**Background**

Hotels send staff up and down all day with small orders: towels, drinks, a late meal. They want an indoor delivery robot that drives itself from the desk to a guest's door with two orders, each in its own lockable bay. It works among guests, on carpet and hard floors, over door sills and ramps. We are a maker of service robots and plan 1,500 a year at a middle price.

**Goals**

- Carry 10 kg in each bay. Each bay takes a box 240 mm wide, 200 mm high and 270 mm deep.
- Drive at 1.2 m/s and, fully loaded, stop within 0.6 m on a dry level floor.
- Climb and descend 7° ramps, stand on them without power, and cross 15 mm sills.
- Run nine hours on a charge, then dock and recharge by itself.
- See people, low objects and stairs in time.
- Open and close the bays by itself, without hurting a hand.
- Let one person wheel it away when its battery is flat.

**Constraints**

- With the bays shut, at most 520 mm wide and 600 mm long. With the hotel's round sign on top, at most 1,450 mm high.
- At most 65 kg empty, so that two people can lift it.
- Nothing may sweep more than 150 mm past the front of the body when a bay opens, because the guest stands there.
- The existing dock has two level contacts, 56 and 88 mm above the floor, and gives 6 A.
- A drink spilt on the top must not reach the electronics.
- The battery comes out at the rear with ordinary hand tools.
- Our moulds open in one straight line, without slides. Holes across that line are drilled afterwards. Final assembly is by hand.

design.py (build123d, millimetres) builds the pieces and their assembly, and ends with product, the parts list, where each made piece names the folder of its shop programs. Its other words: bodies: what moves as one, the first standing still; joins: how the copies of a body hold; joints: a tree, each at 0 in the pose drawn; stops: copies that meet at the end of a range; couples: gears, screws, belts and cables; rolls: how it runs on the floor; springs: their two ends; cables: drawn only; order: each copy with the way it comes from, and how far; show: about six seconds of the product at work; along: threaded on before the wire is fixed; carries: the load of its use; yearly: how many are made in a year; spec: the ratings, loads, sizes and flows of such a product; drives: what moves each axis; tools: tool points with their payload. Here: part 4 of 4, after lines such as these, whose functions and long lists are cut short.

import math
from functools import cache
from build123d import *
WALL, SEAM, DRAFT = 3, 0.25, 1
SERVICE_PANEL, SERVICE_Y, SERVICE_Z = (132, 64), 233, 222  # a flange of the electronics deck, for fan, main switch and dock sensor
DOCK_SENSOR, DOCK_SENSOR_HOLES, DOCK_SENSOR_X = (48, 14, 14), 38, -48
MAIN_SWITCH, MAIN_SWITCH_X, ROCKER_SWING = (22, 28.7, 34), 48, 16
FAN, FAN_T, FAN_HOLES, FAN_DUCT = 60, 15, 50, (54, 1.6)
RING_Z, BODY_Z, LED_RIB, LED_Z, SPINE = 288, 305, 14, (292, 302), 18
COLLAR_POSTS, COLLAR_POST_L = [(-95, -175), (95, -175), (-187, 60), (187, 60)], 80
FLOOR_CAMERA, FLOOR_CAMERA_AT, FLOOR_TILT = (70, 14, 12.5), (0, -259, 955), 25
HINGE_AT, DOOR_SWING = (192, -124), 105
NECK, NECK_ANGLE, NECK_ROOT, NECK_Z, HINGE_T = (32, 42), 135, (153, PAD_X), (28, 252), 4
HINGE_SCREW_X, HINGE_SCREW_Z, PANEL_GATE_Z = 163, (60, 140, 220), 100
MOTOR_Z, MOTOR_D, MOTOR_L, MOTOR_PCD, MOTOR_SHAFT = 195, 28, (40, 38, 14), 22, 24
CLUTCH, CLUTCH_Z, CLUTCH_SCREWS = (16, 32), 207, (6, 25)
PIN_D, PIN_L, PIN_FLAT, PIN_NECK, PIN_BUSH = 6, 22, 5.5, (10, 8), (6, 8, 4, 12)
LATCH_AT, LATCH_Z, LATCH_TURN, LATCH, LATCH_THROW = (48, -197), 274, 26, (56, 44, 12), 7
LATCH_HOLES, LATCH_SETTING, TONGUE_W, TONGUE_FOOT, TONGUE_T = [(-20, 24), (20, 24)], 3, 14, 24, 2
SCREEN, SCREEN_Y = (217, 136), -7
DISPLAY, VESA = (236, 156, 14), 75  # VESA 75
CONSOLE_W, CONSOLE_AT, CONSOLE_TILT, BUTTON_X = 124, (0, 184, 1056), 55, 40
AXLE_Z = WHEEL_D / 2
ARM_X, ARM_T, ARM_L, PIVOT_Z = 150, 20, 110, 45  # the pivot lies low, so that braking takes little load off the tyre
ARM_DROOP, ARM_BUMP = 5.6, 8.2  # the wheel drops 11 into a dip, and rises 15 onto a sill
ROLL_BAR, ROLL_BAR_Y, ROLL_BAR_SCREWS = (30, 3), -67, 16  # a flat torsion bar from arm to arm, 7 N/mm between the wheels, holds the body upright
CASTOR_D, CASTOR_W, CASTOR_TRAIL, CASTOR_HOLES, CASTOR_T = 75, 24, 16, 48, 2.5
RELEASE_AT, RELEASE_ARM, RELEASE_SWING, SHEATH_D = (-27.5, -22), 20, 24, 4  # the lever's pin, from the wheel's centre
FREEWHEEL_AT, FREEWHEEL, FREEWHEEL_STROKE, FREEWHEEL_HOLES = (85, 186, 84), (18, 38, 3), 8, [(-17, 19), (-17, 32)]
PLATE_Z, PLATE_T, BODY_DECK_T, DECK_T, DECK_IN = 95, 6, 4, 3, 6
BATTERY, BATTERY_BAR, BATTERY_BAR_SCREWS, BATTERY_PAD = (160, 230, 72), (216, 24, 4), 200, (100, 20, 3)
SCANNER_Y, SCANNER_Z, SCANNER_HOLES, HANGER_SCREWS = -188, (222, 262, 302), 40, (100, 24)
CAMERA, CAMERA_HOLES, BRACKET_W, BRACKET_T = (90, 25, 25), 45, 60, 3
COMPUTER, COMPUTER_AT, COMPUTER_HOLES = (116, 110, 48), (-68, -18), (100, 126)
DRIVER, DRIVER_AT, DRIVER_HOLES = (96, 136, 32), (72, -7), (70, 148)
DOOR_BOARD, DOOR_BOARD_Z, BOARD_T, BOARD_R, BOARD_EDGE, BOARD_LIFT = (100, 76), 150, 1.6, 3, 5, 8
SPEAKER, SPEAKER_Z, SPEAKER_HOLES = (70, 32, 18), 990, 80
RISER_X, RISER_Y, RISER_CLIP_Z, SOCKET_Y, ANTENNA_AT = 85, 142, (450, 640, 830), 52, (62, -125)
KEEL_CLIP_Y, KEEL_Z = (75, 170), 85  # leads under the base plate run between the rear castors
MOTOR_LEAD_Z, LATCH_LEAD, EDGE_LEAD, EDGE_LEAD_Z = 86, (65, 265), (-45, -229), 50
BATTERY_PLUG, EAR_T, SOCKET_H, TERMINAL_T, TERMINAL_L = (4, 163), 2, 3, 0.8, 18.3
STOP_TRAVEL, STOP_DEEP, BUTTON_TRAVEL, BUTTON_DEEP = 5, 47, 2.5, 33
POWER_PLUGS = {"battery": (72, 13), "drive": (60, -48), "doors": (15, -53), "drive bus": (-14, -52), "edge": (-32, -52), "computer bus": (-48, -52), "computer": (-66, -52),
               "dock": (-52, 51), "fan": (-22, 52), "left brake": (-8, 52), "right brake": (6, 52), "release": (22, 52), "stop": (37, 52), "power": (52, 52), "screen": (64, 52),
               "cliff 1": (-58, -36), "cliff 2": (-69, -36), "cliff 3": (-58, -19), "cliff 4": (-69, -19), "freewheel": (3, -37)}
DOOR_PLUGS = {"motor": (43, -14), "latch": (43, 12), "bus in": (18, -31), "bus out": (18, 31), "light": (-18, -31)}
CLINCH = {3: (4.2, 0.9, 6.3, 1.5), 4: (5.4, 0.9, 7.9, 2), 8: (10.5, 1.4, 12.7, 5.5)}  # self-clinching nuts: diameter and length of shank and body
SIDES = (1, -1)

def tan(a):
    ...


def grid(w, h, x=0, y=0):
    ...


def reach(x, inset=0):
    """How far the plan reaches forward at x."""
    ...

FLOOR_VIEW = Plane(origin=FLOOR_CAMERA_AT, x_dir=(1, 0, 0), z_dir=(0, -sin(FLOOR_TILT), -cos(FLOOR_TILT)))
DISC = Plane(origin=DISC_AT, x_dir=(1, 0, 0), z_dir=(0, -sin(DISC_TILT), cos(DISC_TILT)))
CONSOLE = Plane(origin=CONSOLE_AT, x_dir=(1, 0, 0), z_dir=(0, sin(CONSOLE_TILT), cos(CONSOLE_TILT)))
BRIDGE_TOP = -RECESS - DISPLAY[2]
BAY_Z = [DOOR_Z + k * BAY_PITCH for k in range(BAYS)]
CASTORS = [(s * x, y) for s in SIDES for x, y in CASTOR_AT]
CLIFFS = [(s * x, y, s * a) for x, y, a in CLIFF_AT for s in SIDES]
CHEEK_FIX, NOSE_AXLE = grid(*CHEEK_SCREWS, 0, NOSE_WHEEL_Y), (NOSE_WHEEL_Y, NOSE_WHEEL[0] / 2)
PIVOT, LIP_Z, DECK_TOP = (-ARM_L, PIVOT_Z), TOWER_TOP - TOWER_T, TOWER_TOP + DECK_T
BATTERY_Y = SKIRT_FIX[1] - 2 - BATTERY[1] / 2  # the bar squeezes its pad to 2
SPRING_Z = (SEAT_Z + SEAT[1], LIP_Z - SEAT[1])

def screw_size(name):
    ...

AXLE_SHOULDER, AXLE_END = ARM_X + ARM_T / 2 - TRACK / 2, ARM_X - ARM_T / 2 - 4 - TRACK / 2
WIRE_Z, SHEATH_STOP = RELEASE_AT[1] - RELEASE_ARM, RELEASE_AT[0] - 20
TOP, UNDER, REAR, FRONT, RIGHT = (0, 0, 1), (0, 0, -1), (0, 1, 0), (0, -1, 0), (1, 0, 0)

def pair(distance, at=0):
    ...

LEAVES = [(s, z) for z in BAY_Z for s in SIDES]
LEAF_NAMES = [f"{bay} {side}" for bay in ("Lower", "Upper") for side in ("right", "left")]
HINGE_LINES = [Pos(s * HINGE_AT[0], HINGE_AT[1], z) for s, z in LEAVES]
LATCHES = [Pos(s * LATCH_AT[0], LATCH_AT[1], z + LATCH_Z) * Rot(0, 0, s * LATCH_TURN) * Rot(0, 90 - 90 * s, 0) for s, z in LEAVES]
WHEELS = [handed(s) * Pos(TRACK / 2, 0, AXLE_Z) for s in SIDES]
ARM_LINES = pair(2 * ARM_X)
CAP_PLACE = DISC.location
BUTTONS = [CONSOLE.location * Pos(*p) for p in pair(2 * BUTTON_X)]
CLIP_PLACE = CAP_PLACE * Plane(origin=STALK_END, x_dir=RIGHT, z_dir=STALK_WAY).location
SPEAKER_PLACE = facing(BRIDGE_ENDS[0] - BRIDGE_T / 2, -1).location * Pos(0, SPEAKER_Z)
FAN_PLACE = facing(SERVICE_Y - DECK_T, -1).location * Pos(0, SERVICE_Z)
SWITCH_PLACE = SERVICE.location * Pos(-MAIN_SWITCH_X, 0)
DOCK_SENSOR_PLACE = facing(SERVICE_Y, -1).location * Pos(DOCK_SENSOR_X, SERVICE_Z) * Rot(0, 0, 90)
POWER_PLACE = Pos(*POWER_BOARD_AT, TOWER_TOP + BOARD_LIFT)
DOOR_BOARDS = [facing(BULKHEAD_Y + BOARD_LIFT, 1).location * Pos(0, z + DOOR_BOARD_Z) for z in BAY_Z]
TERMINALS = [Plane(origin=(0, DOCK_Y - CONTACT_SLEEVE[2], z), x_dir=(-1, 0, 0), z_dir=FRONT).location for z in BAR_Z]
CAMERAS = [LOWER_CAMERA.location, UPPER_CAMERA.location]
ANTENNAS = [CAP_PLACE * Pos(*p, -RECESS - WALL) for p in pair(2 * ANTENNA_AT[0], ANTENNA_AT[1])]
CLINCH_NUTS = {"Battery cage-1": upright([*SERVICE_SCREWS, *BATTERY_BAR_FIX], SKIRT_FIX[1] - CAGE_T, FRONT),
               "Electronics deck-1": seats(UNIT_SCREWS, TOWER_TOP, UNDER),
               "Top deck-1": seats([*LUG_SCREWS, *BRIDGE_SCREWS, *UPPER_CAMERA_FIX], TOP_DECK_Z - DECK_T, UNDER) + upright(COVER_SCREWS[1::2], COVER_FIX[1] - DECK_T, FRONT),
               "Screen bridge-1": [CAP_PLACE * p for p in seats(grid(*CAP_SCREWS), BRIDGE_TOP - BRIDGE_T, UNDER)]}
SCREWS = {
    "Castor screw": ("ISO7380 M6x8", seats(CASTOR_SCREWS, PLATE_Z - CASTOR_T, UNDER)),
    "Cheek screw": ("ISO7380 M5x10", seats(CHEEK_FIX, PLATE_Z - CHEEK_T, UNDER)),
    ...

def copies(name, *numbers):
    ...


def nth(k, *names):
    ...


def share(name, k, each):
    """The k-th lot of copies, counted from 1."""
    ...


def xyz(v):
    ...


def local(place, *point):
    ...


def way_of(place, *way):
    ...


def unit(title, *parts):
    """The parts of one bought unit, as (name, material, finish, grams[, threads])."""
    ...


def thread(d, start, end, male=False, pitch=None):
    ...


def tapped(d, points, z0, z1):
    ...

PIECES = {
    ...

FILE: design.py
    **unit("swivel castor, top plate 60 x 60, 75 x 24 polyurethane, 95 high, 50 kg",
           ("Castor plate", "zinc steel", "zinc steel", 95), ("Castor fork", "zinc steel", "zinc steel", 135), ("Castor wheel", "polyurethane", "grey rubber", 90)),
    **unit("planetary gear motor 28 mm, 24 V 10 W, 200:1, 7.5 rpm at 1.5 N m, encoder",
           ("Door motor", "steel", "zinc steel", 240, tapped(3, pair(MOTOR_PCD), 0, -5)), ("Door motor shaft", "steel", "steel", 8)),
    **unit("slip clutch 16 x 32, bores 6 mm, 1.5 N m",
           ("Slip clutch", "steel", "blackened steel", 36, [thread(3, (0, -CLUTCH[0] / 2, z), (0, -PIN_D / 2, z)) for z in CLUTCH_SCREWS])),
    **unit("solenoid spring latch 24 V 6 W, with closed-position switch and manual release",
           ("Latch", "zinc steel", "zinc steel", 110, tapped(3, LATCH_HOLES, LATCH[2] / 2, -LATCH[2] / 2)), ("Latch bolt", "steel", "steel", 7)),
    **unit("lithium-ion battery pack 25.2 V 30 Ah, 30 A, with protection board and thermistor", ("Battery", "cells in a steel case", "blue paint", 4800)),
    **unit("EPDM foam tape 3 mm, self-adhesive", ("Battery pad", "foam", "black rubber", 3)),
    **unit("soft open-cell EPDM foam strip 5 x 5, 1100 long, 2 kPa, self-adhesive", ("Door seal", "foam", "black rubber", 2.5)),
    **unit("soft open-cell EPDM foam strip 5 x 5, 262 long, 2 kPa, self-adhesive", ("Meeting seal", "foam", "black rubber", 0.6)),
    **unit("fanless navigation computer 12 V 30 W, with inertial unit, CAN, USB and Ethernet", ("Navigation computer", "aluminium", "black paint", 750)),
    **unit("two-channel brushless servo driver 24 V, 15 A peak a channel, CAN, wired enable input", ("Motor driver", "aluminium", "dark grey paint", 430)),
    **unit("laser scanner 270 degrees, 20 m, 12 V 3 W, Ethernet",
           ("Laser scanner", "polycarbonate", "black plastic", 230, tapped(3, grid(SCANNER_HOLES, SCANNER_HOLES), 0, -7))),
    **unit("stereo depth camera 90 x 25 x 25, USB 5 V 2 W", ("Depth camera", "aluminium", "dark grey paint", 72, tapped(3, pair(CAMERA_HOLES), -CAMERA[2], 4 - CAMERA[2]))),
    **unit("stereo depth camera module 70 x 14 x 12.5, 87 x 58 degrees, USB 5 V 1.5 W",
           ("Floor camera", "aluminium", "dark grey paint", 22, tapped(3, pair(CAMERA_HOLES), -FLOOR_CAMERA[2], 4 - FLOOR_CAMERA[2]))),
    **unit("infrared cliff sensor 3.3 V, switching output", ("Cliff sensor", "abs", "black plastic", 6)),
    **unit("infrared dock beacon receiver with 8 x 8 time-of-flight range sensor, 90 degrees, USB 5 V", ("Dock sensor", "abs", "black plastic", 8)),
    **unit("rocker circuit breaker switch 30 A, 32 V DC, snap-in, cut-out 28.5 x 22", ("Main switch body", "pa66", "black plastic", 28), ("Main switch rocker", "pa66", "black plastic", 3)),
    **unit("foam-filled rubber safety edge 39 x 59, 520 long round its front, switches within 5, yields by 36, normally open with 8k2 end resistor, self-adhesive",
           ("Safety edge", "rubber", "black rubber", 250)),
    **unit("addressable RGB LED strip 24 V 10 W, self-adhesive", ("LED strip", "silicone", "#38e0a0 plastic", 40)),
    **unit("10.1 inch touch display computer 12 V 12 W, VESA 75, front sealed to IP65, with Wi-Fi and cellular radio",
           ("Display computer", "aluminium", "black paint", 620, tapped(4, grid(VESA, VESA, 0, SCREEN_Y), BRIDGE_TOP, BRIDGE_TOP + 6)),
           ("Touch screen", "glass", "#34427c plastic", 200)),
    **unit("boxed speaker 70 x 32, 8 ohm, 3 W", ("Speaker", "abs", "black plastic", 38)),
    **unit("flexible film antenna 50 x 12, self-adhesive", ("Antenna", "polyimide", "black plastic", 1)),
    **unit("axial fan 60 x 60 x 15, 12 V, 28 m3/h", ("Fan frame", "pbt, glass-filled", "black plastic", 24), ("Fan rotor", "pbt, glass-filled", "dark grey plastic", 17)),
    **unit("latching mushroom emergency stop switch for a 22.3 hole, 2 NC, 10 A",
           ("Emergency stop body", "pa6", "yellow plastic", 14, [thread(22, (0, 0, -13), (0, 0, -0.5), True, 1.5)]), ("Emergency stop head", "pa6", "red plastic", 9),
           ("Emergency stop nut", "pa6", "grey plastic", 4, [thread(22, (0, 0, -WALL - 6), (0, 0, -WALL), False, 1.5)]), ("Emergency stop contacts", "pa6", "grey plastic", 28)),
    **unit("flush momentary push switch for a 16.2 hole, 3 A",
           ("Push button body", "stainless steel 304", "stainless steel", 14, [thread(16, (0, 0, 0), (0, 0, -15), True, 1)]),
           ("Push button", "stainless steel 304", "stainless steel", 2), ("Push button nut", "nickel brass", "nickel", 2, [thread(16, (0, 0, 3), (0, 0, 0), False, 1)])),
    **unit("flanged plain bush 12 x 14 x 9, flange 20, plastic", ("Pivot bush", "filled pa6 with solid lubricant", "dark grey plastic", 0.8)),
    **unit("flanged plain bush 6 x 8 x 4, flange 12, plastic", ("Hinge bush", "filled pa6 with solid lubricant", "dark grey plastic", 0.2)),
    **unit("hexagon standoff M4 x 80, female-female, 7 across flats, brass",
           ("Collar standoff", "brass", "brass", 22, [*tapped(4, [(0, 0)], 0, 12), *tapped(4, [(0, 0)], COLLAR_POST_L, COLLAR_POST_L - 12)])),
    **unit("insulated crimp lug with an M4 ring, 2.5 mm2", ("Ring terminal", "copper, tinned", "tin", 0.8)),
    **unit("round spacer M4 x 5, plain, outside 8, tinned brass", ("Contact sleeve", "brass", "tin", 1.5)),
    **{name: {"bought": title, "material": "rubber", "finish": "black rubber", "grams": grams, "flexible": True} for name, title, grams in (
        ("Grommet", "rubber grommet for a 25 mm hole, 25 x 19, 2 mm panel", 3),
        ("Deck edge trim", "rubber edge trim for 3 mm sheet, 210 long", 6), ("Upper edge trim", "rubber edge trim for 3 mm sheet, 130 long", 4),
        ("Lower edge trim", "rubber edge trim for 4 mm sheet, 130 long", 4))},
    **unit("self-clinching nut M8, steel", ("Sign nut", "zinc steel", "zinc steel", 3.7, tapped(8, [(0, 0)], CLINCH[8][3], -CLINCH[8][1]))),
    **unit("self-adhesive cable clip 46 x 18, nylon", ("Cable clip", "pa6", "black plastic", 3)),
    **{name: {"bought": size} for name, size in (("Pivot clip", "DIN6799 9"), ("Hinge clip", "DIN6799 5"), ("Nose clip", "DIN6799 6"), ("Bump stop", "FOOT 12x5"), ("Liner pad", "FOOT 12x5"),
                                                 ("Board standoff", "STANDOFF M3x8"), ("Clinch nut", "CLINCH M4"), ("Speaker nut", "CLINCH M3"), ("Sensor nut", "CLINCH M3"),
                                                 ("Board pad", "FOOT 12x5"), ("Dowel", "ISO2338 4x16"), ("Bezel magnet", "MAGNET 8x8"))},
    **{name: {"bought": size} for name, (size, _) in SCREWS.items()},
}

BODIES, JOINTS, DRIVES, STOPS, SPRINGS, JOINS = {"frame": ["Base plate-1"]}, [], [], [], [], []


def joint(name, kind, on, parts, at, axis, **more):
    BODIES[name] = parts
    JOINTS.append({"name": name, "type": kind, "on": on, "moves": name, "at": xyz(at), "axis": xyz(axis), **more})


def join(how, base, *others):
    JOINS.extend([other, base, how] for other in others)


def put(parts, way=None, travel=30, **more):
    return {"put": [parts] if isinstance(parts, str) else parts, **({"from": xyz(way), "travel": travel} if way else {}), **more}


def drive_in(name, k=None, each=None, travel=None):
    """The steps that set a lot of screws, each along its own axis."""
    size, places = SCREWS[name]
    lots = {}
    for copy in share(name, k or 1, each or len(places)):
        lots.setdefault(tuple(way_of(places[int(copy.split("-")[1]) - 1])), []).append(copy)
    return [put(lot, way, travel or screw_size(size)[2] + 3) for way, lot in lots.items()]


def group(name, way, travel, *steps, **more):
    """Built aside, then put in as one."""
    return [{"group": name, "steps": list(steps)}, put(f"@{name}", way, travel, **more)]


def nuts_of(sheet):
    return [f"Clinch nut-{k}" for k, owner in enumerate((name for name, places in CLINCH_NUTS.items() for _ in places), 1) if owner == sheet]


def clinch(sheet):
    return [put(nut, way_of(place), 6) for nut, place in zip(nuts_of(sheet), CLINCH_NUTS[sheet])]


def drive_unit(k, side):
    """A hub motor on its sprung arm; gives its steps of assembly."""
    s, x, arm = SIDES[k - 1], ARM_LINES[k - 1][0], f"{side} suspension"
    joint(arm, "hinge", "frame", [*nth(k, "Suspension arm", "Hub motor stator", "Wheel brake", "Axle cap", "Spring seat", "Lower seat screw"), *share("Pivot bush", k, 2),
                                  *share("Axle screw", k, 2), *share("Roll bar screw", k, 2)], (x, *PIVOT), RIGHT, range=[-ARM_DROOP, ARM_BUMP])
    joint(f"{side} brake lever", "hinge", arm, [f"Brake lever-{k}"], local(WHEELS[k - 1], RELEASE_AT[0], 0, RELEASE_AT[1]), (0, s, 0), range=[0, RELEASE_SWING])
    joint(f"{side} wheel", "hinge", arm, nth(k, "Hub motor rotor", "Tyre"), WHEELS[k - 1].position, RIGHT)
    DRIVES.append({"joint": f"{side} wheel", "by": nth(k, "Hub motor stator", "Hub motor rotor"), "rated": 5, "peak": 12, "speed": 840, "brake": True})
    STOPS.extend({"joint": arm, "at": at, "between": [f"Suspension arm-{k}", f"Bump stop-{n}"]} for at, n in ((-ARM_DROOP, k), (ARM_BUMP, k + 2)))
    SPRINGS.append({"copy": f"Suspension spring-{k}", "from": ["frame", [x, 0, SPRING_Z[1]]], "to": [arm, [x, 0, SPRING_Z[0]]]})
    join("press", f"Suspension arm-{k}", *share("Pivot bush", k, 2))  # bushes are sold oversize for an H7 seat, and drawn as fitted
    join("press", f"Pivot fork-{k}", *share("Dowel", k, 2))
    join("glue", "Base plate-1", f"Bump stop-{k}")
    join("glue", f"Spring tower-{k}", f"Bump stop-{k + 2}")
    return [
        *group(f"{side} drive", None, None, put(f"Suspension arm-{k}"),
               *(put(bush, (d, 0, 0), 12) for bush, d in zip(share("Pivot bush", k, 2), SIDES)),
               put(f"Pivot fork-{k}", FRONT, 40), put(share("Dowel", k, 2), TOP, 15), put(f"Pivot pin-{k}", (s, 0, 0), 55), put(f"Pivot clip-{k}", UNDER, 12),
               put(nth(k, "Hub motor stator", "Wheel brake", "Brake lever", "Hub motor rotor", "Tyre"), (s, 0, 0)),
               put(f"Axle cap-{k}", path=[[0, 0, -3], [-s * 40, 0, 0]]), *drive_in("Axle screw", k, 2),
               put(f"Spring seat-{k}", TOP), *drive_in("Lower seat screw", k, 1), path=[[0, 0, -PLATE_T - 1], [s * 130, 0, 0]]),
        *drive_in("Fork screw", k, 2), put(f"Suspension spring-{k}", TOP),
        *group(f"{side} tower", TOP, 100, put(f"Spring tower-{k}"), put(copies("Spring seat", k + 2) + copies("Bump stop", k + 2), UNDER, 15),
               *drive_in("Upper seat screw", k, 1), put(share("Pillar", k, 2), TOP), *drive_in("Pillar foot screw", k, 2)),
        *drive_in("Tower screw", k, 4)]


def door_gear(k, leaf):
    """Brackets, motor, clutch, hinge and latch of one leaf; gives the steps that set the gear on its post."""
    s, name, bay, side = LEAVES[k - 1][0], f"{leaf.lower()} door", (k + 1) // 2, leaf.split()[1].title()
    joint(f"{leaf.lower()} latch", "slide", "frame", [f"Latch bolt-{k}"], LATCHES[k - 1].position, way_of(LATCHES[k - 1], *RIGHT), range=[0, LATCH_THROW])
    # The clutch slips at 1.5 N m, so that a hand can turn the leaf against its motor; here leaf, clutch and shaft turn as one
    joint(name, "hinge", "frame",
          [f"{leaf} door-1", f"{leaf} band-1", *nth(bay, f"{side} door panel", f"{side} tongue", *["Meeting seal"] * (s > 0)),
           *nth(k, "Swan neck hinge", "Slip clutch", "Door motor shaft"), *(c for piece, each in (("Hinge pin", 2), ("Hinge clip", 2), ("Clutch screw", 2), ("Hinge screw", 3), ("Door screw", 4)) for c in share(piece, k, each))],
          HINGE_LINES[k - 1].position, (0, 0, s), range=[0, DOOR_SWING], after={f"{leaf.lower()} latch": LATCH_THROW})
    DRIVES.append({"joint": name, "by": nth(k, "Door motor", "Door motor shaft"), "rated": 1.5, "peak": 1.5, "speed": 45, "brake": False})
    DRIVES.append({"joint": f"{leaf.lower()} latch", "by": nth(k, "Latch", "Latch bolt"), "rated": 6, "peak": 12, "speed": 150, "brake": False})
    (upper_bush, lower_bush), (upper_pin, lower_pin) = share("Hinge bush", k, 2), share("Hinge pin", k, 2)
    join("press", f"Drive bracket-{k}", upper_bush)
    join("press", f"Pivot bracket-{k}", lower_bush)
    join("glue", f"{leaf} door-1", f"{leaf} band-1")
    return [
        put(f"Drive bracket-{k}", FRONT), *drive_in("Bracket screw", 2 * k, 2), put(upper_bush, TOP, 8),
        *group(f"{name} motor", FRONT, 40, put(nth(k, "Door motor", "Door motor shaft")), put(f"Slip clutch-{k}", TOP), *drive_in("Clutch screw", 2 * k - 1, 1)),
        *drive_in("Motor screw", k, 2), *group(f"{name} pivot", FRONT, 30, put(f"Pivot bracket-{k}"), put(lower_bush, UNDER, 8)),
        put(f"Swan neck hinge-{k}", FRONT, 40), put(upper_pin, TOP, 26), put(lower_pin, UNDER, 26), *drive_in("Bracket screw", 2 * k - 1, 2),
        put(share("Hinge clip", k, 2), FRONT, 15), *drive_in("Clutch screw", 2 * k, 1), *drive_in("Stop screw", k, 2)]


def door_leaf(k, leaf):
    bay, side, out = (k + 1) // 2, leaf.split()[1].title(), way_of(LATCHES[k - 1], *FRONT)
    return [*group(f"{leaf.lower()} leaf", None, None, put(f"{side} door panel-{bay}"), put(f"{side} tongue-{bay}", out, 50), put(f"{leaf} door-1", FRONT),
                   *drive_in("Door screw", k, 4), put(f"{leaf} band-1", FRONT), *[put(f"Meeting seal-{bay}", -Vector(RIGHT), 10)] * (side == "Right"),
                   path=[[0, -HINGE_T, 0], xyz(Vector(out) * 60)], aside={f"Latch bolt-{k}": way_of(LATCHES[k - 1], LATCH_THROW, 0, 0)}),
            *drive_in("Hinge screw", k, 3)]


def latches(bay):
    """Each hangs on one screw until its leaf is there."""
    return [step for k in (2 * bay - 1, 2 * bay) for step in (put(nth(k, "Latch", "Latch bolt"), UNDER), *drive_in("Latch screw", 2 * k - 1, 1))]


def fit_bay(bay):
    """Liner and leaves; then the latches are set to the tongues and screwed tight, while nothing lies over their screws."""
    leaves = (2 * bay - 1, 2 * bay)
    return [put(share("Liner pad", bay, 2), TOP, 10), put(f"Bay liner-{bay}", FRONT, 390), *drive_in("Liner screw", bay, 4), put(f"Door seal-{bay}", FRONT),
            *(step for k in leaves for step in (*door_leaf(k, LEAF_NAMES[k - 1]), *drive_in("Latch screw", 2 * k, 1)))]


def camera_unit(k, name, *more):
    return [*group(f"{name.lower()} camera", TOP, 60, put(f"{name} camera bracket-1"), put(f"Depth camera-{k}", way_of(CAMERAS[k - 1])), *drive_in("Camera screw", k, 2), *more),
            *drive_in("Camera bracket screw", k, 2)]


def board(k, name, way):
    return [put(share("Board standoff", k, 4), -Vector(way), 12), put(name, way), *drive_in("Board screw", k, 4)]


CAP_UP, CONSOLE_OUT, CLIP_UP = DISC.z_dir, CONSOLE.z_dir, way_of(CLIP_PLACE)
ORDER = [
    put("Base plate-1"),
    put(share("Cliff sensor", 1, len(CLIFFS)), UNDER), *drive_in("Cliff screw"),
    *group("nose wheel", UNDER, 60, put("Nose cheek-1"), put("Nose pin-1", RIGHT, 60), put("Nose wheel-1", -Vector(RIGHT), 60), put("Nose cheek-2", -Vector(RIGHT)), put("Nose clip-1", UNDER, 12)),
    *drive_in("Cheek screw", travel=80),
    put(nth(1, "Freewheel control", "Freewheel knob"), UNDER), *drive_in("Freewheel screw"), put(copies("Cable clip", 7, 8), UNDER),
    put(share("Dock bracket", 1, 2), UNDER), *drive_in("Dock bracket screw"),
    *group("dock contacts", REAR, 30, put("Contact plate-1"), put(share("Contact bar", 1, 2), REAR), *drive_in("Contact screw"),
           put(share("Contact sleeve", 1, 2), FRONT), put(share("Ring terminal", 1, 2), FRONT), *drive_in("Terminal screw")), *drive_in("Contact plate screw"),
    *(put(nth(k, "Castor plate", "Castor fork", "Castor wheel"), UNDER) for k in range(1, 5)), *drive_in("Castor screw", travel=80),
    *group("battery cage", TOP, 30, put("Battery cage-1"), *clinch("Battery cage-1")), *drive_in("Cage screw"),
    put(share("Bump stop", 1, 2), TOP), *drive_unit(1, "right"), *drive_unit(2, "left"),
    put("Roll bar-1", UNDER), *drive_in("Roll bar screw"),
    *group("electronics", TOP, 180, put("Electronics deck-1"), *clinch("Electronics deck-1"), put(share("Deck edge trim", 1, 2) + share("Board pad", 1, 2), TOP),
           put(share("Sensor nut", 1, 2), FRONT, 6), put("Dock sensor-1", REAR), *drive_in("Dock sensor screw"),
           put(nth(1, "Fan frame", "Fan rotor"), FRONT), *drive_in("Fan screw"), *board(1, "Power board-1", TOP),
           put(nth(1, "Main switch body", "Main switch rocker"), REAR, 40), put(nth(1, "Navigation computer", "Motor driver"), TOP), *drive_in("Unit screw")),
    *drive_in("Deck screw"),
    *camera_unit(1, "Lower"),
    *group("body", TOP, 170, put("Body deck-1"), put(share("Lower edge trim", 1, 2), TOP),
           *group("right post", TOP, 30, put("Front post-1"), *door_gear(1, LEAF_NAMES[0]), *door_gear(3, LEAF_NAMES[2])),
           *group("left post", TOP, 30, put("Front post-2"), *door_gear(2, LEAF_NAMES[1]), *door_gear(4, LEAF_NAMES[3])),
           put(share("Rear post", 1, 2), TOP), *drive_in("Post foot screw"),
           *group("scanner", UNDER, 30, put("Scanner hanger-1"), put("Laser scanner-1", UNDER), *drive_in("Scanner screw")), *drive_in("Hanger screw"),
           put(share("Collar standoff", 1, 4), UNDER), *drive_in("Standoff screw"),
           *group("collar", UNDER, 100, put("Collar-1"), put("LED strip-1", in_place="wound"), put(share("Light ring", 1, 2), TOP)), *drive_in("Collar screw")),
    *drive_in("Pillar head screw"),
    *(put(f"Jamb-{k}", (-s, 0, 0), 60) for k, (s, _) in enumerate(LEAVES, 1)), *drive_in("Jamb screw"),
    *group("shelf", REAR, 420, put("Shelf-1"), *latches(1)), *drive_in("Shelf screw"),
    *group("top deck", TOP, 40, put("Top deck-1"), *clinch("Top deck-1"), put(share("Upper edge trim", 1, 2), TOP), *latches(2)), *drive_in("Post head screw"),
    *camera_unit(2, "Upper", put("Upper window-1", FRONT), put("Floor camera-1", FLOOR_VIEW.y_dir), *drive_in("Floor camera screw"), put("Floor window-1", FRONT)),
    *group("bulkhead", REAR, 130, put("Bulkhead-1"), *board(2, "Door board-1", REAR), *board(3, "Door board-2", REAR), put(share("Cable clip", 1, 6), REAR),
           put(share("Grommet", 1, 8), REAR)),
    *drive_in("Bulkhead screw"),
    put("Right shell-1", RIGHT, 240), put("Left shell-1", -Vector(RIGHT), 240),
    *drive_in("Shell head screw"), *drive_in("Shell foot screw"), *drive_in("Sill end screw"), *drive_in("Shell tab screw", travel=130),
    *fit_bay(1), *fit_bay(2),
    put("Brow-1", FRONT), *drive_in("Brow screw"),
    *group("display", TOP, 110, put("Screen bridge-1"), *clinch("Screen bridge-1"), put("Sign nut-1", -CAP_UP, 6), put(share("Speaker nut", 1, 2), REAR, 6),
           put(nth(1, "Display computer", "Touch screen"), CAP_UP), *drive_in("Display screw"),
           put("Speaker-1", FRONT), *drive_in("Speaker screw")), *drive_in("Bridge screw"),
    *group("cap", CAP_UP, 110, put("Head cap-1"), put(share("Antenna", 1, 2), -CAP_UP, 10),
           put(nth(1, "Emergency stop body", "Emergency stop head"), CONSOLE_OUT), put("Emergency stop nut-1", -CONSOLE_OUT, 15), put("Emergency stop contacts-1", -CONSOLE_OUT, 15),
           *(put(nth(k, "Push button body", "Push button"), CONSOLE_OUT, 40) for k in (1, 2)), put(share("Push button nut", 1, 2), -CONSOLE_OUT, 35)),
    *drive_in("Cap screw"), put("Head membrane-1", CAP_UP),
    *group("bezel", CAP_UP, 30, put("Bezel-1"), put(share("Bezel magnet", 1, 4), -CAP_UP, 10)), put("Sign spacer-1", CAP_UP),
    *group("sign", CAP_UP, 35, put("Sign stalk-1"), put("Sign foot-1", -CAP_UP, 45), put("Sign clip-1", CLIP_UP), put("Sign-1", CLIP_UP)),
    *group("front skirt", FRONT, 260, put("Front skirt-1"), put(nth(1, "Lower window", "Safety edge"), FRONT)), *drive_in("Skirt screw", travel=80),
    put("Battery-1", REAR, 290), *group("battery bar", REAR, 60, put("Battery bar-1"), put("Battery pad-1", FRONT)), *drive_in("Battery bar screw"),
    put("Rear skirt-1", REAR, 260), *drive_in("Rear skirt screw", travel=30),
    put("Rear cover-1", REAR, 120), *drive_in("Cover screw"),
]

for k, (x, y) in enumerate(CASTORS, 1):
    joint(f"castor {k} swivel", "hinge", "frame", [f"Castor fork-{k}"], (x, y, PLATE_Z), TOP)
    joint(f"castor {k} wheel", "hinge", f"castor {k} swivel", [f"Castor wheel-{k}"], (x, y + CASTOR_TRAIL, CASTOR_D / 2), RIGHT)
joint("nose wheel", "hinge", "frame", ["Nose wheel-1"], (0, *NOSE_AXLE), RIGHT)
joint("freewheel", "slide", "frame", ["Freewheel knob-1"], FREEWHEEL_AT, REAR, range=[0, FREEWHEEL_STROKE], holds_by=nth(1, "Freewheel control", "Freewheel knob"))
COUPLES = [{"follows": f"{side} brake lever", "drive": "freewheel", "ratio": RELEASE_SWING / FREEWHEEL_STROKE, "cable": True} for side in ("right", "left")]
SPRINGS.append({"copy": "Roll bar-1", **{end: [f"{side} suspension", [s * ARM_X, ROLL_BAR_Y, PIVOT_Z]] for end, side, s in (("from", "right", 1), ("to", "left", -1))}})
joint("fan", "hinge", "frame", ["Fan rotor-1"], FAN_PLACE.position, REAR)
joint("main switch", "hinge", "frame", ["Main switch rocker-1"], SWITCH_PLACE.position, way_of(SWITCH_PLACE, *RIGHT), range=[0, ROCKER_SWING], holds_by=nth(1, "Main switch body", "Main switch rocker"))
joint("emergency stop", "slide", "frame", ["Emergency stop head-1"], CONSOLE_AT, -CONSOLE_OUT, range=[0, STOP_TRAVEL], holds_by=nth(1, "Emergency stop body", "Emergency stop head"))
for k, name in enumerate(("power button", "brake release"), 1):
    joint(name, "slide", "frame", [f"Push button-{k}"], BUTTONS[k - 1].position, -CONSOLE_OUT, range=[0, BUTTON_TRAVEL], holds_by=nth(k, "Push button body", "Push button"))

# Standoffs and nuts are clinched: the sheet flows into a groove on their shank, which is drawn plain
join("press", "Electronics deck-1", *share("Board standoff", 1, 4), *share("Sensor nut", 1, 2))
join("press", "Bulkhead-1", *share("Board standoff", 2, 4), *share("Board standoff", 3, 4))
join("press", "Screen bridge-1", "Sign nut-1", *share("Speaker nut", 1, 2))
for sheet in CLINCH_NUTS:
    join("press", sheet, *nuts_of(sheet))
join("snap", "Bulkhead-1", *share("Grommet", 1, 8))
join("snap", "Electronics deck-1", "Main switch body-1")
for k in range(1, 5):
    join("magnet", f"Cap screw-{k}", f"Bezel magnet-{k}")
# Glue is adhesive tape, but for the magnets and the two joints of the sign's clip
join("glue", "Bulkhead-1", *share("Cable clip", 1, 6))
join("glue", "Base plate-1", *copies("Cable clip", 7, 8))
join("glue", "Battery bar-1", "Battery pad-1")
join("glue", "Electronics deck-1", *share("Board pad", 1, 2))
join("glue", "Collar-1", "LED strip-1", *share("Light ring", 1, 2))
join("glue", "Head membrane-1", "Head cap-1", "Display computer-1")
join("glue", "Depth camera-2", "Upper window-1")
join("glue", "Floor camera-1", "Floor window-1")
join("glue", "Front skirt-1", "Lower window-1", "Safety edge-1")
join("glue", "Head cap-1", *share("Antenna", 1, 2))
join("glue", "Bezel-1", *share("Bezel magnet", 1, 4))
join("glue", "Sign clip-1", "Sign stalk-1", "Sign-1")
for k, deck_name in enumerate(("Body deck-1", "Shelf-1"), 1):
    join("glue", deck_name, *share("Liner pad", k, 2))
    join("glue", f"Bay liner-{k}", f"Door seal-{k}")
    join("glue", f"Right door panel-{k}", f"Meeting seal-{k}")

CABLES = []


def cable(d, finish, *corners, start="frame", end="frame", bend=3.5):
    """A lead that runs straight from corner to corner, with bends of so many diameters."""
    points = [Vector(c) for c in corners]
    ways = [(b - a).normalized() for a, b in zip(points, points[1:])]
    through = [[start, xyz(points[0]), xyz(ways[0])]]
    for corner, before, after in zip(points[1:], ways, ways[1:]):
        run = bend * d * tan(before.get_angle(after) / 2)
        through += [["frame", xyz(corner - before * run), xyz(before)], ["frame", xyz(corner + after * run), xyz(after)]]
    through.append([end, xyz(points[-1]), xyz(ways[-1])])
    CABLES.append({"d": d, "finish": f"{finish} rubber", "through": through})
    return through

def from_power(plug, z, shift=0):
    """Straight up from a plug of the power board to the height z."""
    foot = local(POWER_PLACE, *POWER_PLUGS[plug], BOARD_T) + Vector(shift, 0, 0)
    return [foot, (foot.X, foot.Y, z)]


def from_door_board(bay, plug, y, side=1):
    u, v = DOOR_PLUGS[plug]
    foot = local(DOOR_BOARDS[bay], side * u, v, BOARD_T)
    return [foot, (foot.X, y, foot.Z)]


def to_display(x, drop=60):
    return [local(CAP_PLACE, x, SOCKET_Y, BRIDGE_TOP - SOCKET_H - d) for d in (drop, 0)]


def to_driver(x, z):
    y = DRIVER_AT[1] + DRIVER[1] / 2 - 11
    return [(x, y, z), (x, y, DECK_TOP + DRIVER[2] + SOCKET_H)]


def to_computer_top(x, z):
    y = COMPUTER_AT[1] - COMPUTER[1] / 2 + 15
    return [(x, y, z), (x, y, DECK_TOP + COMPUTER[2] + SOCKET_H)]


def from_keel(x, z, out, top):
    """Forward through the clips under the base plate, up beside a wheel's leads, and back to a way in the electronics deck."""
    return [(x, 13, z), (out, 13, z), (out, 13, 112), (out, 148, 112), (out, 148, top)]


def riser(x, z0, z1):
    return [(x, RISER_Y, z0), (x, RISER_Y, z1)]


COMPUTER_FRONT, COMPUTER_REAR = (COMPUTER_AT[1] + s * (COMPUTER[1] / 2 + SOCKET_H) for s in (-1, 1))
SENSOR_Z, PORT_Z = (DECK_TOP + COMPUTER[2] / 2 + s * 10 for s in (-1, 1))

# Supply rails
#   25.2 V, 30 A: battery, through the main switch and fuse F1 of the power board; charged with 6 A from the contact bars through a 10 A fuse and a Schottky diode
#   25.2 V, 24 A, cut at once by relays K1 and K2 in series, each on its own contact of the emergency stop: motor driver (10 A peak a wheel), and behind a 5 A fuse
#     the door boards (four motors limited to 0.64 A, four latches of 0.25 A, LED strip 0.4 A: 4 A); the precharge across K2 has its own relay K4, which drops with K2
#   25.2 V, 1 A, cut by relay K3, which the emergency stop, the safety edge or the controller drops: both wheel brakes, and the driver's enable input
#     behind a blocking diode, a clamp and the switch of the freewheel knob; the brake release button feeds the brakes alone, for as long as it is held
#   12 V, 5 A from a converter on the power board: navigation computer, display computer, fan; through the computer the scanner (12 V), three cameras and the dock sensor (USB)
#   3.3 V, 0.5 A from a converter on each board: its controller, the cliff sensors, the door encoders, the latch switches and the power button
# Each hub motor with its Hall sensors and encoder has one lead to a channel of the motor driver, and its brake one to the power board; both leave through the hollow axle.
# Each cliff sensor and the safety edge have a plug on the power board. On each board, plugs with unlike pins differ in series or pin count.
# Each door motor with its encoder, and each latch with its switch, has one lead to a bridge or a low-side switch of its bay's door board.
# The cord of each latch's manual release runs beside its lead and ends behind the rear cover; the two are drawn as one
# The upper door board ends the bus, so its second bus plug and its light plug stay empty.
# CAN joins the computer, the power board, the motor driver and both door boards. Power rises on the right, data on the left.
SWITCH_IN, SWITCH_OUT = (local(SWITCH_PLACE, (0.3 - MAIN_SWITCH[0]) / 2, s * 8, -20) for s in (-1, 1))
cable(6, "red", *((BATTERY_PLUG[0], y, BATTERY_PLUG[1]) for y in (BATTERY_Y + BATTERY[1] / 2 + 6, 229)), (92, 218, BATTERY_PLUG[1]), (92, SWITCH_IN.Y, SWITCH_IN.Z), SWITCH_IN)
cable(6, "red", SWITCH_OUT, (92, SWITCH_OUT.Y, SWITCH_OUT.Z), *from_power("battery", 246)[::-1])
cable(6, "red", *from_power("drive", 250), *to_driver(70, 250))
cable(3, "blue", *from_power("drive bus", 244), *to_driver(38, 244))
for s, side, x, z in ((1, "right", 108, 250), (-1, "left", 88, 290)):
    cable(6, "black", local(WHEELS[s < 0], AXLE_END, -2 * s, 0), (s * 108, -2, AXLE_Z), (s * 108, -2, 150), (s * 108, 105, 150), (s * 108, 105, z), *to_driver(x, z), start=f"{side} suspension")
    cable(3, "yellow", local(WHEELS[s < 0], AXLE_END, 3 * s, 0), (s * 116, 3, AXLE_Z), (s * 116, 3, 140), (s * 116, 162, 140), (s * 116, 162, 226), (s * 30, 172, 226),
          *from_power(f"{side} brake", 226)[::-1], start=f"{side} suspension")
    # The wire and the sheath of each Bowden cable are drawn as one
    nipple, lane, yoke = local(WHEELS[s < 0], RELEASE_AT[0] - 2, 0, WIRE_Z), 10 + 4 * s, Vector(FREEWHEEL_AT) + (s * 2.2, 6, 0)
    bowden = cable(SHEATH_D, "black", nipple, (lane, 0, nipple.Z), (lane, 55, KEEL_Z), (lane, 105 - 2 * s, KEEL_Z), (yoke.X, 168 - 2 * s, yoke.Z), yoke,
                   start=f"{side} brake lever", end="freewheel", bend=7)
    bowden.insert(1, [f"{side} suspension", xyz(local(WHEELS[s < 0], SHEATH_STOP, 0, WIRE_Z)), [-s, 0, 0]])
FREEWHEEL_PORT = Vector(FREEWHEEL_AT) + (-FREEWHEEL[0] / 2, 12, 0)
cable(3, "grey", FREEWHEEL_PORT, (0, FREEWHEEL_PORT.Y, KEEL_Z), *from_keel(0, KEEL_Z, 111, 230), *from_power("freewheel", 230)[::-1])
for plug, d, finish in (("computer", 4, "red"), ("computer bus", 3, "blue")):
    cable(d, finish, *from_power(plug, PORT_Z), (POWER_PLUGS[plug][0], COMPUTER_REAR, PORT_Z))
cable(3, "yellow", (EDGE_LEAD[0], -reach(EDGE_LEAD[0], 2.5), EDGE_LEAD_Z), (*EDGE_LEAD, EDGE_LEAD_Z), (*EDGE_LEAD, 116), (-100, -205, 116), (-100, 122, 116), (-100, 122, 245),
      *from_power("edge", 245)[::-1])
for k, (x, y, _) in enumerate(CLIFFS, 1):
    way, z = (math.copysign(100, x), 114 if y < 0 else 130), 232 if x < 0 else 238
    cable(3, "grey", (x, y, PLATE_Z), (x, y, 124), *[(way[0], -ARM_L, 124)] * (y < 0), (*way, 124), (*way, z), *from_power(f"cliff {k}", z)[::-1])
cable(3, "black", DOCK_SENSOR_PLACE.position, (DOCK_SENSOR_X, 212, SERVICE_Z), (-84, 212, PORT_Z), (-84, COMPUTER_REAR, PORT_Z))
FLOOR_PORT, FLOOR_TURN = (FLOOR_VIEW.from_local_coords((0, -FLOOR_CAMERA[1] / 2 - run, -8.5)) for run in (0, 18))
cable(3, "black", FLOOR_PORT, FLOOR_TURN, (-85, FLOOR_TURN.Y + 16, FLOOR_TURN.Z), *riser(-85, FLOOR_TURN.Z, 300), *to_computer_top(-85, 300))
LOWER_PORT, UPPER_PORT = (local(c, -CAMERA[0] / 2, 0, -CAMERA[2] / 2) for c in CAMERAS)
cable(4, "black", LOWER_PORT, (-75, LOWER_PORT.Y, LOWER_PORT.Z), (-75, -120, SENSOR_Z), (-75, COMPUTER_FRONT, SENSOR_Z))
cable(4, "black", UPPER_PORT, (-75, UPPER_PORT.Y, UPPER_PORT.Z), *riser(-75, UPPER_PORT.Z, 320), *to_computer_top(-75, 320))
cable(5, "blue", (-20, SCANNER_Y + 30, 282), *to_computer_top(-20, 282))
cable(5, "blue", *to_display(-95)[::-1], *riser(-95, to_display(-95)[0].Z, 310), *to_computer_top(-95, 310))
cable(4, "red", *from_power("screen", 320), *riser(98, 320, to_display(98)[0].Z), *to_display(98))
for plug, place, deep, x, z in (("power", BUTTONS[0], BUTTON_DEEP, 90, 310), ("stop", CONSOLE.location, STOP_DEEP, 83, 300), ("release", BUTTONS[1], BUTTON_DEEP, 76, 290)):
    cable(3.5, "yellow" if plug == "stop" else "grey", *from_power(plug, z), *riser(x, z, z + 665), local(place, 0, 0, -deep - 25), local(place, 0, 0, -deep))
cable(5, "red", *from_power("doors", 280), *riser(68, 280, 400), (68, 190, from_door_board(0, "bus in", 0)[0].Z), *from_door_board(0, "bus in", 190)[::-1])
cable(5, "red", *from_door_board(0, "bus out", 190), *from_door_board(1, "bus in", 190)[::-1])
cable(3, "green", *from_door_board(0, "light", 175), (-66, 175, 400), *riser(-66, 375, 330), (-10, reach(10, LED_RIB - 1), 330), (-10, reach(10, LED_RIB - 1), LED_Z[1]))
for k, (s, z) in enumerate(LEAVES):
    low, high, x = z + MOTOR_LEAD_Z, z + LATCH_LEAD[1], s * HINGE_SCREW_X
    cable(3.5, "black", *from_door_board(k // 2, "motor", 168, -s), (x, 168, low), (x, HINGE_AT[1], low), local(HINGE_LINES[k], 0, 0, MOTOR_LEAD_Z),
          local(HINGE_LINES[k], 0, 0, MOTOR_Z - sum(MOTOR_L)))
    cable(3, "grey", *from_door_board(k // 2, "latch", 165, -s), (s * LATCH_LEAD[0], 165, high), (s * LATCH_LEAD[0], -60, high),
          *(local(LATCHES[k], 0, LATCH[1] - 14 + y, 0) for y in (30, 0)))
FAN_LEAD = local(FAN_PLACE, -17, FAN / 2 - 3, FAN_T)
cable(2.5, "red", *from_power("fan", FAN_LEAD.Z), FAN_LEAD)
for place, finish, x, out, shift in zip(TERMINALS, ("red", "black"), (-8, -15), (-111, -120.5), (2.5, -2.5)):
    lug, z = local(place, TERMINAL_L, 0, 2.45), KEEL_Z + shift
    cable(3, finish, lug, (-36, lug.Y, lug.Z), (x, 190, z), *from_keel(x, z, out, 240), *from_power("dock", 240, shift)[::-1])
SPEAKER_FOOT = local(SPEAKER_PLACE, 0, -SPEAKER[1] / 2, SPEAKER[2] / 2)
cable(2.5, "grey", SPEAKER_FOOT, (0, SPEAKER_FOOT.Y, 952), (0, -100, 952), *to_display(0))
for place in ANTENNAS:
    feed = local(place, 0, 0, -0.8)
    cable(1.2, "black", feed, (feed.X, feed.Y, 952), (feed.X, -100, 952), *to_display(feed.X))

LATCHES_OPEN = {f"{leaf.lower()} latch": LATCH_THROW for leaf in LEAF_NAMES}
DOORS = [f"{leaf.lower()} door" for leaf in LEAF_NAMES]

product = {
    "name": "Indoor hotel delivery robot",
    "yearly": 1500,
    "pieces": PIECES,
    "bodies": BODIES,
    "joins": JOINS,
    "joints": JOINTS,
    "stops": STOPS,
    "springs": SPRINGS,
    "couples": COUPLES,
    "drives": DRIVES,
    "rolls": {"along": list(FRONT), "wheels": [["right wheel", "Tyre-1"], ["left wheel", "Tyre-2"], ["nose wheel", "Nose wheel-1"], *([f"castor {k} wheel", f"Castor wheel-{k}"] for k in range(1, 5))]},
    "tools": [{"on": f"Bay liner-{k}", "at": [0, -50, z + 10], "payload_kg": 10} for k, z in enumerate(BAY_Z, 1)],
    "carries": [{"on": [f"Bay liner-{k}"], "newtons": 100} for k in (1, 2)],
    "cables": CABLES,
    "order": ORDER,
    "show": [{"move": {"roll": 600}, "seconds": 2},
             {"light": True, "move": LATCHES_OPEN, "seconds": 0.3},
             {"move": dict.fromkeys(DOORS[2:], DOOR_SWING), "seconds": 2.4},
             {"move": dict.fromkeys(DOORS[:2], DOOR_SWING), "seconds": 2.4},
             {"move": dict.fromkeys(DOORS, 0), "seconds": 2.4},
             {"move": dict.fromkeys(LATCHES_OPEN, 0), "seconds": 0.3},
             {"move": {"roll": 1000}, "seconds": 1.2}],
    "spec": {"grams": 55000, "volts": 25.2, "run_hours": 9},
}
